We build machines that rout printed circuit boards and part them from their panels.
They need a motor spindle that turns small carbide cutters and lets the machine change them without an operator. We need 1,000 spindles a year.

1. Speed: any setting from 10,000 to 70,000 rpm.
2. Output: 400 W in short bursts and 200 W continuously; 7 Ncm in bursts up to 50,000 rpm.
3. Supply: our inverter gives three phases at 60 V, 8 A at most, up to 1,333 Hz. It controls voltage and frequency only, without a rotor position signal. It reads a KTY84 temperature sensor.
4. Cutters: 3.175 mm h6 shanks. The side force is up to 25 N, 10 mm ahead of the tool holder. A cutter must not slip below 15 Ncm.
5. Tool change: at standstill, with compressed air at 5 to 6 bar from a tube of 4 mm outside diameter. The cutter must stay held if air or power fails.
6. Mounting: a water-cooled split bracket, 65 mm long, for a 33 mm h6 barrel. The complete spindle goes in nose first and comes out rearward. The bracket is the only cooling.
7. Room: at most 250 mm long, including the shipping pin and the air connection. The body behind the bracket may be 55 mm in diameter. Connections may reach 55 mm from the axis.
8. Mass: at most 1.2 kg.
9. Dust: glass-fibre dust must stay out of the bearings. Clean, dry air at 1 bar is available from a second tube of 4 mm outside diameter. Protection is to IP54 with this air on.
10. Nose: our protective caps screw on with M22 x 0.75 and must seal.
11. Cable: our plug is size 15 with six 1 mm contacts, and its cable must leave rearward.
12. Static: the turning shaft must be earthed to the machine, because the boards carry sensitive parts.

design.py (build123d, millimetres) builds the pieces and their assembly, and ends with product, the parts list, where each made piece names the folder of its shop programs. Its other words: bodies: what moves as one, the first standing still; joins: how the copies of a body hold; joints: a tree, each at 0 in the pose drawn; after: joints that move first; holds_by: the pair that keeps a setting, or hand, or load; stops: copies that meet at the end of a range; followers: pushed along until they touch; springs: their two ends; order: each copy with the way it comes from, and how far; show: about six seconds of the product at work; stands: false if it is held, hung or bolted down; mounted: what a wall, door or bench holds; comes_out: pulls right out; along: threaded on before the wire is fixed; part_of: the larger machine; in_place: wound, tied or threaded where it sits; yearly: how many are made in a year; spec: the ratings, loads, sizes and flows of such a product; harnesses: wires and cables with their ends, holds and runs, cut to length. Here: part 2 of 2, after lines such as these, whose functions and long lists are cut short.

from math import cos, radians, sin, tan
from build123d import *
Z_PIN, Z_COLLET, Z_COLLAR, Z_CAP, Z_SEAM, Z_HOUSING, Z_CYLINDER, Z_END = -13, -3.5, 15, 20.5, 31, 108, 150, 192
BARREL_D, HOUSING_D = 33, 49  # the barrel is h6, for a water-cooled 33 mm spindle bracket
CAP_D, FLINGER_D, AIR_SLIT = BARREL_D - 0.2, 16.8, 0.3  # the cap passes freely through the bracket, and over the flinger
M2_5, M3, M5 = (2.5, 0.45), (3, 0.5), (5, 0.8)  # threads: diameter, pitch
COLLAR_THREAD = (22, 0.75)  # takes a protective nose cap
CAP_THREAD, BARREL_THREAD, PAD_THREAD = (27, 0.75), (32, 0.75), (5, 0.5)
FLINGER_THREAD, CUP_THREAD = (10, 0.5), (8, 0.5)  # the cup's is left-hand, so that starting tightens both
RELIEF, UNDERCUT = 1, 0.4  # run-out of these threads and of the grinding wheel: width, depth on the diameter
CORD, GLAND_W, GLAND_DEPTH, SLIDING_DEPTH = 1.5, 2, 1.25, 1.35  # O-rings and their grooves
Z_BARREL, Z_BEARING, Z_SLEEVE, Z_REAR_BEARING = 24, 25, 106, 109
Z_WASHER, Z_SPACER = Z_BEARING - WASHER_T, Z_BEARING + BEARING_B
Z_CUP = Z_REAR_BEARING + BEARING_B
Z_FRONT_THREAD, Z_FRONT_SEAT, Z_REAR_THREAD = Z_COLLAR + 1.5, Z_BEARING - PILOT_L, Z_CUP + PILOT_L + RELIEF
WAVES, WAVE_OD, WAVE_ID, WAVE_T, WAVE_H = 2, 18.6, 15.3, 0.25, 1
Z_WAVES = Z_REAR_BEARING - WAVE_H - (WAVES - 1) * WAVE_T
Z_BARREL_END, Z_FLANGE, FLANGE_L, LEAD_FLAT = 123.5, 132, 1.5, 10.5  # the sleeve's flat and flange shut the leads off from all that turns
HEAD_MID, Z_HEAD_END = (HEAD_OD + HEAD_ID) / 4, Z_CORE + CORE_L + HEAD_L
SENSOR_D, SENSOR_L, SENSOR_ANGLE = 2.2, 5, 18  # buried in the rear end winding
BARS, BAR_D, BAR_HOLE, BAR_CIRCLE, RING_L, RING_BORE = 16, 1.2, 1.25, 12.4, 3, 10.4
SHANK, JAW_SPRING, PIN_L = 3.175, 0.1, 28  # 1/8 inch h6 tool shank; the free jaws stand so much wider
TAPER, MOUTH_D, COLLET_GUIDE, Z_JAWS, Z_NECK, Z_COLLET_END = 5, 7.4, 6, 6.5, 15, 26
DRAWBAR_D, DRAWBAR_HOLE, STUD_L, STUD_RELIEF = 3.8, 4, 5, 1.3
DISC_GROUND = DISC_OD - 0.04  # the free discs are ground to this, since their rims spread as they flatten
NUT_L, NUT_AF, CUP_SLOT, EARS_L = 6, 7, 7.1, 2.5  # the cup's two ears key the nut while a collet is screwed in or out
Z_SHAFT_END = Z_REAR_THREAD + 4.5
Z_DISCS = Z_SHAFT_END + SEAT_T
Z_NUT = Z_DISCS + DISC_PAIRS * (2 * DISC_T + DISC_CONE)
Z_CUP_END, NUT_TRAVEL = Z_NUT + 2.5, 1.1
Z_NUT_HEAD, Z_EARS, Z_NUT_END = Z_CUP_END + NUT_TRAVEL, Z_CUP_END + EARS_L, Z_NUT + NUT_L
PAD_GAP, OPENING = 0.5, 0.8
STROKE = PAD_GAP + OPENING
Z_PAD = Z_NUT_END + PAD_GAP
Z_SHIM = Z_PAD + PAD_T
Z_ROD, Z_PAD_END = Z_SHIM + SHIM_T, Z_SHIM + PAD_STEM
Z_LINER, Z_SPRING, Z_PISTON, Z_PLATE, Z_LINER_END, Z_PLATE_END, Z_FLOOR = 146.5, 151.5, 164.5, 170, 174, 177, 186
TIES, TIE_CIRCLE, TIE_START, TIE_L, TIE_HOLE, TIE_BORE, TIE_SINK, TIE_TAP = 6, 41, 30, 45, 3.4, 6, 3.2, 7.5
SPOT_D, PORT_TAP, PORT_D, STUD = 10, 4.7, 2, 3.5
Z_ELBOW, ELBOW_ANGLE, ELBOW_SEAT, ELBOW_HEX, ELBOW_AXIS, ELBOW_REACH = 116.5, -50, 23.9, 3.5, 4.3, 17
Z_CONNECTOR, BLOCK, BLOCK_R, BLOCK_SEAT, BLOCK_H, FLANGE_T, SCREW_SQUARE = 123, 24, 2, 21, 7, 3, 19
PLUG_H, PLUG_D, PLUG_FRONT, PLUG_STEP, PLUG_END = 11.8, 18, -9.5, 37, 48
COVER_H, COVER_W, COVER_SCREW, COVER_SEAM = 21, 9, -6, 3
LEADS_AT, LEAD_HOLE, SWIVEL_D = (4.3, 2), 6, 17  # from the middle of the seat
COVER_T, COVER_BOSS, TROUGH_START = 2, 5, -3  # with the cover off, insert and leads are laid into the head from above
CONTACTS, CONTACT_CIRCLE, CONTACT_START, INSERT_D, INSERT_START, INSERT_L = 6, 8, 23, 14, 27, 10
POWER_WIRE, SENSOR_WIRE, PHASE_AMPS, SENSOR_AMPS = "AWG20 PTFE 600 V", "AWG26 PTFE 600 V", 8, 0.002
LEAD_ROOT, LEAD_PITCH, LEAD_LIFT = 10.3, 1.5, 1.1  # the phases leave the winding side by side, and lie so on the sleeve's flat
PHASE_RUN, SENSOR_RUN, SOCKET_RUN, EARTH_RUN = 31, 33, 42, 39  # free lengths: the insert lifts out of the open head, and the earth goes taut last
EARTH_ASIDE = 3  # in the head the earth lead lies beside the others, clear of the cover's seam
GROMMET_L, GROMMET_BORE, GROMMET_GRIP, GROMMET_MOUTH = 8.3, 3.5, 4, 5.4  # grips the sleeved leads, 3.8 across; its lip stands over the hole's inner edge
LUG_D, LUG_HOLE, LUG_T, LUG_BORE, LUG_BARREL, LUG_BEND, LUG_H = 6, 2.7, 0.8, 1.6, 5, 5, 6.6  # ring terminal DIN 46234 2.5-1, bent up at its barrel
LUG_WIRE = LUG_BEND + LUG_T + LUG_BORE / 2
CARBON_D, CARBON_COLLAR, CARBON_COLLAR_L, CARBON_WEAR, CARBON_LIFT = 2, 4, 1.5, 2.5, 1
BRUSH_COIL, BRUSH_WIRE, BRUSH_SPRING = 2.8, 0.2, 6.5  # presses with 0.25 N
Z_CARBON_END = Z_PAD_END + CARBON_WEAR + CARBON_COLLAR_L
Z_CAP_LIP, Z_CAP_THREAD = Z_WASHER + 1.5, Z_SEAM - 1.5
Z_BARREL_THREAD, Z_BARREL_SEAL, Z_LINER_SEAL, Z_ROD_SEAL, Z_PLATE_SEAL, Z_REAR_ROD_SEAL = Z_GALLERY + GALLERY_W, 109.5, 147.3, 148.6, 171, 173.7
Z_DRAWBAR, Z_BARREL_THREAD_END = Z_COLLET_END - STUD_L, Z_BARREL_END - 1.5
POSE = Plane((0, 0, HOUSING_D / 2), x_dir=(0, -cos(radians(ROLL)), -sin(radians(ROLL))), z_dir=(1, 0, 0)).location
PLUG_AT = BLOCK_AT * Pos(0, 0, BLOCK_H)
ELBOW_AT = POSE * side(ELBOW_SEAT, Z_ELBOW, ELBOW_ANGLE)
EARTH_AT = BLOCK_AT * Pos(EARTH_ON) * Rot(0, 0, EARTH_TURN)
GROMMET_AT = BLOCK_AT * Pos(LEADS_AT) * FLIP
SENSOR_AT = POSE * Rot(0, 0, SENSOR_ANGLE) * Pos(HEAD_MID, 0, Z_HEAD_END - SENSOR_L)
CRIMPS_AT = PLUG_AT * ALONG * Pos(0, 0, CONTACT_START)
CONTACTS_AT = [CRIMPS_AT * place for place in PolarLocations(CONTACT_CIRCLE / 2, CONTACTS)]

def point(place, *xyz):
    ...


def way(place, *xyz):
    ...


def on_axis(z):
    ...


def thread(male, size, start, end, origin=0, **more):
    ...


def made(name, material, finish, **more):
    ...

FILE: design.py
def bought(name, material, finish, grams, **more):
    return {"bought": name, "material": material, "finish": finish, "grams": grams, **more}


def copies(name, count):
    return [f"{name}-{k + 1}" for k in range(count)]


def put(source, travel, *names):
    return {"put": list(names), "from": source, "travel": travel}


def group(name, first, *rest):
    return {"group": name, "steps": [{"put": [first]}, *rest]}


def to_grommet(end, length, y, **more):
    """A run that is dressed along the sleeve's flat, y from its middle, and bent out under the grommet."""
    height = LEAD_FLAT + LEAD_LIFT
    points = [*[point(POSE, height, y, z) for z in (Z_WAVES, Z_REAR_THREAD)], point(GROMMET_AT, 0, 0, BLOCK_SEAT - height)]
    return {"via": [end, length, *points, "grommet"], "dressed": True, **more}


FRONT, REAR, OUTWARD, SIDEWAYS = [-1, 0, 0], [1, 0, 0], way(POSE, 1, 0, 0), way(POSE, 0, 1, 0)
STAINLESS, ALUMINIUM, ALLOY, SHEET = "stainless steel 303", "aluminium 6061-T6", "alloy steel 42CrMo4", "electrical steel NO20"
FRONT_BEARING = "hybrid angular contact bearing 71900, 10 x 22 x 6, 15 deg, P4, greased, 90000 rpm"
REAR_BEARING = "hybrid angular contact bearing 719/8, 8 x 19 x 6, 15 deg, P4, greased, 100000 rpm"
CONNECTOR = "angled swivelling receptacle, size 15, with cover, 6 crimp contacts 1 mm for 0.05 to 0.75 mm2, 630 V 14 A, IP67"
ELBOW, FITTING = "miniature push-in elbow M5, 4 mm tube, 10 bar", "miniature push-in fitting M5, 4 mm tube, straight, inner hexagon 2.5, 10 bar"
PORT_STUD = [thread(True, M5, 0, -STUD)]

product = {
    "name": "PCB routing motor spindle",
    "yearly": 1000,
    "part_of": "PCB routing machine", "stands": False, "mounted": ["Barrel-1"],
    "pieces": {
        **made("Barrel", STAINLESS, "stainless steel", threads=[thread(True, CAP_THREAD, Z_BARREL, Z_CAP_THREAD, Z_BARREL), thread(True, BARREL_THREAD, Z_BARREL_THREAD, Z_BARREL_END, Z_BARREL)]),
        **made("Front cap", STAINLESS, "stainless steel", threads=[thread(True, COLLAR_THREAD, Z_COLLAR, Z_CAP - GLAND_W, Z_COLLAR), thread(False, CAP_THREAD, Z_CAP_LIP, Z_SEAM - 2, Z_COLLAR)]),
        **made("Cap washer", STAINLESS, "ground steel"),
        **made("Flinger", "stainless steel 420", "stainless steel", threads=[thread(False, FLINGER_THREAD, Z_COLLAR, Z_FRONT_SEAT - RELIEF, Z_COLLAR)]),
        **made("Shaft", "stainless steel 440C", "stainless steel", threads=[thread(True, FLINGER_THREAD, Z_FRONT_THREAD, Z_FRONT_SEAT - RELIEF),
                                                                            thread(True, CUP_THREAD, Z_REAR_THREAD, Z_SHAFT_END, left=True)]),
        **made("Inner spacer", "bearing steel 100Cr6", "ground steel"),
        **made("Outer spacer", "bearing steel 100Cr6", "ground steel"),
        **made("Rear sleeve", "stainless steel 420", "stainless steel"),
        **made("Stator core", SHEET, "dark grey steel"),
        **made("Winding", "copper winding", "copper"),
        **made("Rotor core", SHEET, "steel"),
        **made("Rotor bar", "copper OFHC", "copper"),
        **made("End ring", "copper OFHC", "copper"),
        **made("Spring cup", ALLOY, "steel", threads=[thread(False, CUP_THREAD, Z_REAR_THREAD, Z_SHAFT_END - RELIEF / 2, Z_CUP, left=True)]),
        **made("Spring seat", "bearing steel 100Cr6", "ground steel"),
        **made("Collet", "stainless steel 420", "#b5ad8c steel", threads=[thread(False, M3, Z_PIN + PIN_L, Z_COLLET_END, Z_COLLET)]),
        **made("Drawbar", ALLOY, "steel", threads=[thread(True, M3, 0, STUD_L - STUD_RELIEF), thread(True, M3, Z_NUT + STUD_RELIEF, Z_NUT_END, Z_DRAWBAR)]),
        **made("Drawbar nut", ALLOY, "steel", threads=[thread(False, M3, 0, NUT_L)]),
        **made("Housing", ALUMINIUM, "nickel", threads=[thread(False, BARREL_THREAD, Z_BARREL_THREAD, Z_BARREL_THREAD_END, Z_HOUSING)]),
        **made("Connector block", ALUMINIUM, "nickel"),
        **made("Cylinder", ALUMINIUM, "#17822f anodised aluminium", threads=[thread(False, M5, Z_FLOOR + 0.6, Z_END, Z_CYLINDER)]),
        **made("Liner", ALUMINIUM, "nickel"),  # plated, so that the carbon's charge reaches the housing by piston and return spring
        **made("Dividing plate", ALUMINIUM, "hard anodised aluminium"),
        **made("Front piston", ALUMINIUM, "aluminium", threads=[thread(False, PAD_THREAD, Z_ROD, Z_PAD_END + 1, Z_ROD)]),
        **made("Rear piston", ALUMINIUM, "aluminium"),
        **made("Push pad", "bronze CuSn12", "bronze", threads=[thread(True, PAD_THREAD, Z_SHIM + STUD_RELIEF, Z_PAD_END, Z_PAD)]),
        **made("Return spring", "spring steel", "steel"),
        **made("Brush spring", "stainless steel 304", "stainless steel"),
        **made("Lead grommet", "silicone", "#b5482f rubber"),
        "Front bearing outer ring": bought(FRONT_BEARING, "bearing steel 100Cr6", "ground steel", 5),
        "Front bearing inner ring": bought(FRONT_BEARING, "bearing steel 100Cr6, silicon nitride balls", "ground steel", 4),
        "Rear bearing outer ring": bought(REAR_BEARING, "bearing steel 100Cr6", "ground steel", 4),
        "Rear bearing inner ring": bought(REAR_BEARING, "bearing steel 100Cr6, silicon nitride balls", "ground steel", 3),
        "Wave washer": bought("wave spring washer for bearing 626, 18.6 x 15.3 x 0.25, 25 N", "spring steel", "bright steel", 0.2, flexible=True),
        "Disc spring stack": bought(f"28 disc springs DIN 2093 A, 8 x 4.2 x 0.4, outsides ground to {DISC_GROUND:g} h6, in 14 nested pairs, free length 14, 294 N fitted, 420 N open", "spring steel 51CrV4", "dark grey steel", 3.1, flexible=True),
        "Temperature sensor": bought("silicon temperature sensor KTY84 in shrink sleeve 2.2 x 5, with two twisted PTFE leads AWG26", "glass, PTFE", "black", 0.05),
        "Earthing carbon": bought("silver graphite earthing brush 2 x 12, with collar 4 x 1.5", "carbon graphite", "black", 0.2),
        "Pad shim": bought("shim ring 5 x 10 x 0.5, steel, DIN 988", "steel strip, cold rolled", "steel", 0.23),
        "Earth lug": bought("crimp ring terminal DIN 46234 2.5-1, M2.5, 0.5 to 1 mm2, bare, bent up 90 deg", "copper, tinned", "tinned", 0.5),
        "Earth washer": bought("serrated safety washer S 2.5, 2.7 x 4.8 x 0.45", "stainless spring steel 301", "stainless steel", 0.05),
        "Transport pin": bought("ground carbide pin 3.175 h6 x 28", "tungsten carbide", "ground steel", 3.2),
        "Connector flange": bought(CONNECTOR, "zinc", "nickel", 9),
        "Connector head": bought(CONNECTOR, "zinc", "nickel", 33, threads=[{**thread(False, M2_5, 0, 0), "from": [COVER_SCREW, 0, COVER_H - COVER_T], "to": [COVER_SCREW, 0, COVER_H - 6]}]),
        "Connector cover": bought(CONNECTOR, "zinc", "nickel", 12),
        "Connector insert": bought(CONNECTOR, "PBT-GF30 V0", "black plastic", 2),
        "Connector contact": bought(CONNECTOR, "brass", "gold", 0.3),
        "Connector cover screw": {"bought": "ISO10642 M2.5x5", "finish": "zinc steel"},
        "Air elbow stud": bought(ELBOW, "brass", "nickel", 1.8, threads=PORT_STUD),
        "Air elbow body": bought(ELBOW, "pbt", "black plastic", 1.6),
        "Release fitting stud": bought(FITTING, "brass", "nickel", 1.4, threads=PORT_STUD),
        "Release fitting body": bought(FITTING, "pbt", "black plastic", 1),
        "Collar seal": {"bought": "ORING 19x1.5", "material": "rubber NBR"},
        "Housing seal": {"bought": "ORING 32.5x1.5", "material": "rubber NBR"},
        "Block seal": {"bought": "ORING 17x1.5", "material": "rubber NBR"},
        "Bore seal": {"bought": "ORING 29x1.5", "material": "rubber NBR"},
        "Rod seal": {"bought": "ORING 7x1.5", "material": "rubber NBR"},
        "Stop screw": {"bought": "ISO4026 M3x3"},
        "Earth screw": {"bought": "ISO4762 M2.5x5", "finish": "stainless steel"},
        # These two go in with locking compound
        "Flange screw": {"bought": "ISO4762 M2.5x14", "finish": "stainless steel"},
        "Cylinder screw": {"bought": "ISO4762 M3x45"},
    },
    "bodies": {
        "frame": ["Barrel-1"],
        "rotor": ["Shaft-1", "Flinger-1", "Inner spacer-1", "Rotor core-1", "Spring cup-1", "Spring seat-1", "Disc spring stack-1", "Rear bearing inner ring-1",
                  *copies("Front bearing inner ring", 2), *copies("Rotor bar", BARS), *copies("End ring", 2)],
        "drawbar": ["Drawbar-1", "Drawbar nut-1", "Collet-1", "Stop screw-1"],
        "tool": ["Transport pin-1"],
        "rear piston": ["Rear piston-1", "Bore seal-3", "Rod seal-2"],
        "front piston": ["Front piston-1", "Push pad-1", "Pad shim-1", "Brush spring-1", "Bore seal-1", "Rod seal-1"],
        "carbon": ["Earthing carbon-1"],
    },
    "joins": [
        ["Stator core-1", "Barrel-1", "glue"], ["Rear sleeve-1", "Barrel-1", "glue"], ["Winding-1", "Stator core-1", "glue"], ["Temperature sensor-1", "Winding-1", "glue"],
        ["Lead grommet-1", "Housing-1", "press"],
        *[[name, "Shaft-1", "press"] for name in ("Rotor core-1", "Rear bearing inner ring-1", *copies("Front bearing inner ring", 2))],  # the core is shrunk on
        *[[rotor_bar, ring, "braze"] for rotor_bar in copies("Rotor bar", BARS) for ring in copies("End ring", 2)],
        # Locking compound in the threads; the barrel's two also keep the sealing air in. The shaft's nuts go on without, for service
        ["Housing-1", "Barrel-1", "glue"], ["Front cap-1", "Barrel-1", "glue"],
        ["Drawbar nut-1", "Drawbar-1", "glue"], ["Stop screw-1", "Collet-1", "glue"], ["Push pad-1", "Front piston-1", "glue"],
        # The fittings come assembled, with gaskets, and the elbow swivels on its stud
        ["Air elbow body-1", "Air elbow stud-1", "press"], ["Release fitting body-1", "Release fitting stud-1", "press"],
    ],
    "joints": [
        {"name": "spin", "type": "hinge", "on": "frame", "moves": "rotor", "at": on_axis(Z_SPACER), "axis": FRONT},
        {"name": "release", "type": "slide", "on": "frame", "moves": "rear piston", "at": on_axis(Z_PLATE_END), "axis": FRONT, "range": [0, STROKE], "holds_by": "load"},
        {"name": "push", "type": "slide", "on": "frame", "moves": "front piston", "at": on_axis(Z_PISTON), "axis": FRONT, "range": [0, STROKE]},
        {"name": "collet", "type": "slide", "on": "rotor", "moves": "drawbar", "at": on_axis(Z_NECK), "axis": FRONT, "range": [0, NUT_TRAVEL]},
        {"name": "brush", "type": "slide", "on": "front piston", "moves": "carbon", "at": on_axis(Z_SHIM), "axis": REAR, "range": [-CARBON_WEAR, CARBON_LIFT]},
        {"name": "tool", "type": "slide", "on": "drawbar", "moves": "tool", "at": on_axis(0), "axis": FRONT, "range": [0, 20], "comes_out": True,
         "after": {"release": STROKE}, "holds_by": ["Collet-1", "Transport pin-1"]},
    ],
    "stops": [
        {"joint": "release", "at": 0, "between": ["Rear piston-1", "Cylinder-1"]},
        {"joint": "push", "at": STROKE, "between": ["Front piston-1", "Liner-1"]},
        {"joint": "collet", "at": 0, "between": ["Collet-1", "Shaft-1"]},  # with a shank in the jaws; empty, it draws in to the socket's floor
        {"joint": "collet", "at": NUT_TRAVEL, "between": ["Drawbar nut-1", "Spring cup-1"]},
        {"joint": "brush", "at": -CARBON_WEAR, "between": ["Earthing carbon-1", "Push pad-1"]},
        {"joint": "brush", "at": CARBON_LIFT, "between": ["Earthing carbon-1", "Front piston-1"]},
        {"joint": "tool", "at": 0, "between": ["Transport pin-1", "Stop screw-1"]},
    ],
    "followers": [
        {"joint": "push", "between": ["Front piston-1", "Rear piston-1"], "toward": -1},
        {"joint": "collet", "between": ["Drawbar nut-1", "Push pad-1"], "toward": -1},
        {"joint": "brush", "between": ["Earthing carbon-1", "Drawbar-1"], "toward": -1},
    ],
    "springs": [
        {"copy": "Disc spring stack-1", "from": ["rotor", on_axis(Z_DISCS)], "to": ["drawbar", on_axis(Z_NUT)]},
        {"copy": "Return spring-1", "from": ["frame", on_axis(Z_SPRING)], "to": ["front piston", on_axis(Z_PISTON)]},
        {"copy": "Brush spring-1", "from": ["carbon", on_axis(Z_CARBON_END)], "to": ["front piston", on_axis(Z_CARBON_END + BRUSH_SPRING)]},
    ],
    "harnesses": [{
        "name": "Motor", "after": "@stator",
        "ends": {
            # The phase leads are brazed to the coil ends, laced to the end winding and impregnated with it; the star point stays inside
            "winding": {"on": "Winding-1", "by": "lead", "at": point(POSE, LEAD_ROOT, -LEADS_AT[1], Z_HEAD_END), "out": REAR, "row": SIDEWAYS, "pitch": LEAD_PITCH},
            "sensor": {"on": "Temperature sensor-1", "by": "lead", "at": point(SENSOR_AT, 0, 0, SENSOR_L), "out": REAR, "row": SIDEWAYS, "pitch": SENSOR_D / 2},
            # The stator's leads are threaded bare; the earth lead with its lug, the crimp contacts and the insert go on afterwards
            "earth": {"on": "Housing-1", "drawn": "Earth lug-1", "by": "ring M2.5", "at": point(EARTH_AT, LUG_WIRE, 0, LUG_H), "out": OUTWARD, "fitted_in_place": True, "after": "Earth screw-1"},
            "socket": {"on": "Connector head-1", "drawn": "Connector insert-1", "by": f"M15 {CONTACTS}", "amps": 14, "mm2": 0.75, "at": point(CRIMPS_AT, 0, 0, 0), "out": FRONT,
                       "pins": {f"{k + 1}": point(place, 0, 0, 0) for k, place in enumerate(CONTACTS_AT)}, "fitted_in_place": True, "after": "Connector insert-1"},
        },
        "holds": {"grommet": {"by": "Lead grommet-1", "at": point(GROMMET_AT, 0, 0, GROMMET_GRIP / 2), "along": OUTWARD, "after": "Lead grommet-1"}},
        "runs": [
            to_grommet("winding", PHASE_RUN, -LEADS_AT[1]),
            to_grommet("sensor", SENSOR_RUN, HEAD_MID * sin(radians(SENSOR_ANGLE)), cover="twisted"),
            {"via": ["grommet", SOCKET_RUN, "socket"], "cover": "yellow sleeve"},  # coated glass sleeving guards them from the earth screw and the swivel's edge
            ["earth", EARTH_RUN, *[point(PLUG_AT, x, -EARTH_ASIDE, PLUG_H) for x in (0, CONTACT_START / 2)], "socket"],
        ],
        "wires": [
            ["U", "winding.1", "socket.1", f"{POWER_WIRE} brown", PHASE_AMPS],
            ["V", "winding.2", "socket.2", f"{POWER_WIRE} black", PHASE_AMPS],
            ["W", "winding.3", "socket.3", f"{POWER_WIRE} grey", PHASE_AMPS],
            ["KTY+", "sensor.1", "socket.4", f"{SENSOR_WIRE} red", SENSOR_AMPS],
            ["KTY-", "sensor.2", "socket.5", f"{SENSOR_WIRE} white", SENSOR_AMPS],
            ["PE", "earth.1", "socket.6", f"{POWER_WIRE} green-yellow"],
        ],
    }],
    "order": [
        group("cage", "Rotor core-1", put(REAR, 50, *copies("Rotor bar", BARS)), put(FRONT, 10, "End ring-1"), put(REAR, 10, "End ring-2")),
        # Shaft and cage are balanced together, on the end rings
        group("rotor", "Shaft-1", put(REAR, 80, "@cage"), put(FRONT, 50, "Front bearing outer ring-2", "Front bearing inner ring-2"), put(FRONT, 45, "Inner spacer-1"),
              put(FRONT, 45, "Outer spacer-1"), put(FRONT, 35, "Front bearing outer ring-1", "Front bearing inner ring-1"), put(FRONT, 30, "Flinger-1")),
        group("stator", "Stator core-1", {"put": ["Winding-1"], "in_place": "wound"}, put(REAR, 10, "Temperature sensor-1")),
        group("drawbar", "Drawbar-1", put(REAR, 10, "Drawbar nut-1"), put(FRONT, 125, "Disc spring stack-1")),
        group("housing", "Housing-1", put(FRONT, 10, "Housing seal-1")),
        group("block", "Connector block-1", put(way(POSE, -1, 0, 0), 5, "Block seal-1"), put(OUTWARD, 5, "Block seal-2")),
        group("rear piston", "Rear piston-1", put(REAR, 10, "Bore seal-3"), put(FRONT, 10, "Rod seal-2")),
        group("plate", "Dividing plate-1", put(FRONT, 10, "Bore seal-2")),
        group("front piston", "Front piston-1", put(REAR, 10, "Bore seal-1"), put(FRONT, 10, "Rod seal-1")),
        group("liner", "Liner-1", put(FRONT, 10, "Housing seal-2"), put(REAR, 30, "Return spring-1"), put(REAR, 35, "@front piston"),
              put(FRONT, 20, "Brush spring-1"), put(FRONT, 15, "Earthing carbon-1"), put(FRONT, 10, "Pad shim-1"), put(FRONT, 15, "Push pad-1"), put(REAR, 10, "@plate")),
        group("cylinder", "Cylinder-1", put(FRONT, 45, "@rear piston"), put(FRONT, 35, "@liner")),
        group("collet", "Collet-1", put(FRONT, 25, "Stop screw-1")),
        # The housing is screwed home first. The stator slides in through it, the bare leads are drawn out of its hole and through the grommet, and the sleeve goes in under them
        {"put": ["Barrel-1"]}, put(REAR, 45, "@housing"), put(REAR, 110, "@stator"), put(OUTWARD, 15, "Lead grommet-1"), put(REAR, 50, "Rear sleeve-1"), put(FRONT, 105, "@rotor"),
        *[put(REAR, 45, name) for name in copies("Wave washer", WAVES)], put(REAR, 45, "Rear bearing outer ring-1", "Rear bearing inner ring-1"),
        put(REAR, 40, "Spring cup-1"), put(REAR, 30, "Spring seat-1"), put(REAR, 135, "@drawbar"), put(FRONT, 35, "@collet"), put(FRONT, 25, "Transport pin-1"),
        # The whole rotor is now run in its own bearings and trimmed on flinger and cup; nothing that turns comes off again
        put(FRONT, 45, "Cap washer-1"), put(FRONT, 50, "Front cap-1"), put(FRONT, 40, "Collar seal-1"),
        put(way(ELBOW_AT, 0, 0, 1), 15, "Air elbow stud-1", "Air elbow body-1"), *[put(OUTWARD, 15, name) for name in ("Earth lug-1", "Earth washer-1", "Earth screw-1")],
        put(OUTWARD, 15, "@block"), put(OUTWARD, 15, "Connector flange-1"), put(OUTWARD, 20, *copies("Flange screw", 4)),
        put(OUTWARD, 15, "Connector head-1"),
        # The contacts are clicked into the insert above the head; it is laid in and pushed back, with its pins into the mouth, and the cover locks it
        {"put": ["Connector insert-1", *copies("Connector contact", CONTACTS)], "path": [way(PLUG_AT, -INSERT_L, 0, 0), way(PLUG_AT, 0, 0, 20)]},
        put(OUTWARD, 10, "Connector cover-1"), put(OUTWARD, 10, "Connector cover screw-1"),
        put(REAR, 35, "@cylinder"), put(REAR, 55, *copies("Cylinder screw", TIES)), put(REAR, 10, "Release fitting stud-1", "Release fitting body-1"),
    ],
    "show": [
        {"move": {"release": STROKE}, "seconds": 0.6}, {"move": {"tool": 20}, "seconds": 1}, {"move": {"tool": 0}, "seconds": 1},
        {"move": {"release": 0}, "seconds": 0.6}, {"move": {"spin": 1800}, "seconds": 3, "steady": True},
    ],
    "spec": {
        "size": [221.5, None, HOUSING_D], "grams": 1000, "volts": 60, "watts": 500, "ip": 55,
        "mates": [["Barrel-1", "clamping diameter 33"], ["Collet-1", "shank 3.175"], ["Front cap-1", "M22x0.75"], ["Air elbow body-1", "push-in 4"], ["Release fitting body-1", "push-in 4"]],
        "work": [{"drive": "release", "by": "fluid", "out": "collet", "travel": OPENING, "newtons": 420, "rated": 765}],  # both pistons at 5 bar, before spring and seals take theirs
        "loads": [{"on": "Transport pin-1", "newtons": 30, "way": SIDEWAYS, "at": on_axis(Z_PIN)}, {"joint": "spin", "newton_metres": 0.084}, {"in": "Cylinder-1", "bar": 6}],
        "flows": [{"of": "air", "bar": 1, "in": point(ELBOW_AT, ELBOW_REACH - 2, 0, ELBOW_HEX + ELBOW_AXIS), "out": point(POSE, (FLINGER_D + AIR_SLIT) / 2, 0, Z_COLLAR + 0.5)}],
    },
}
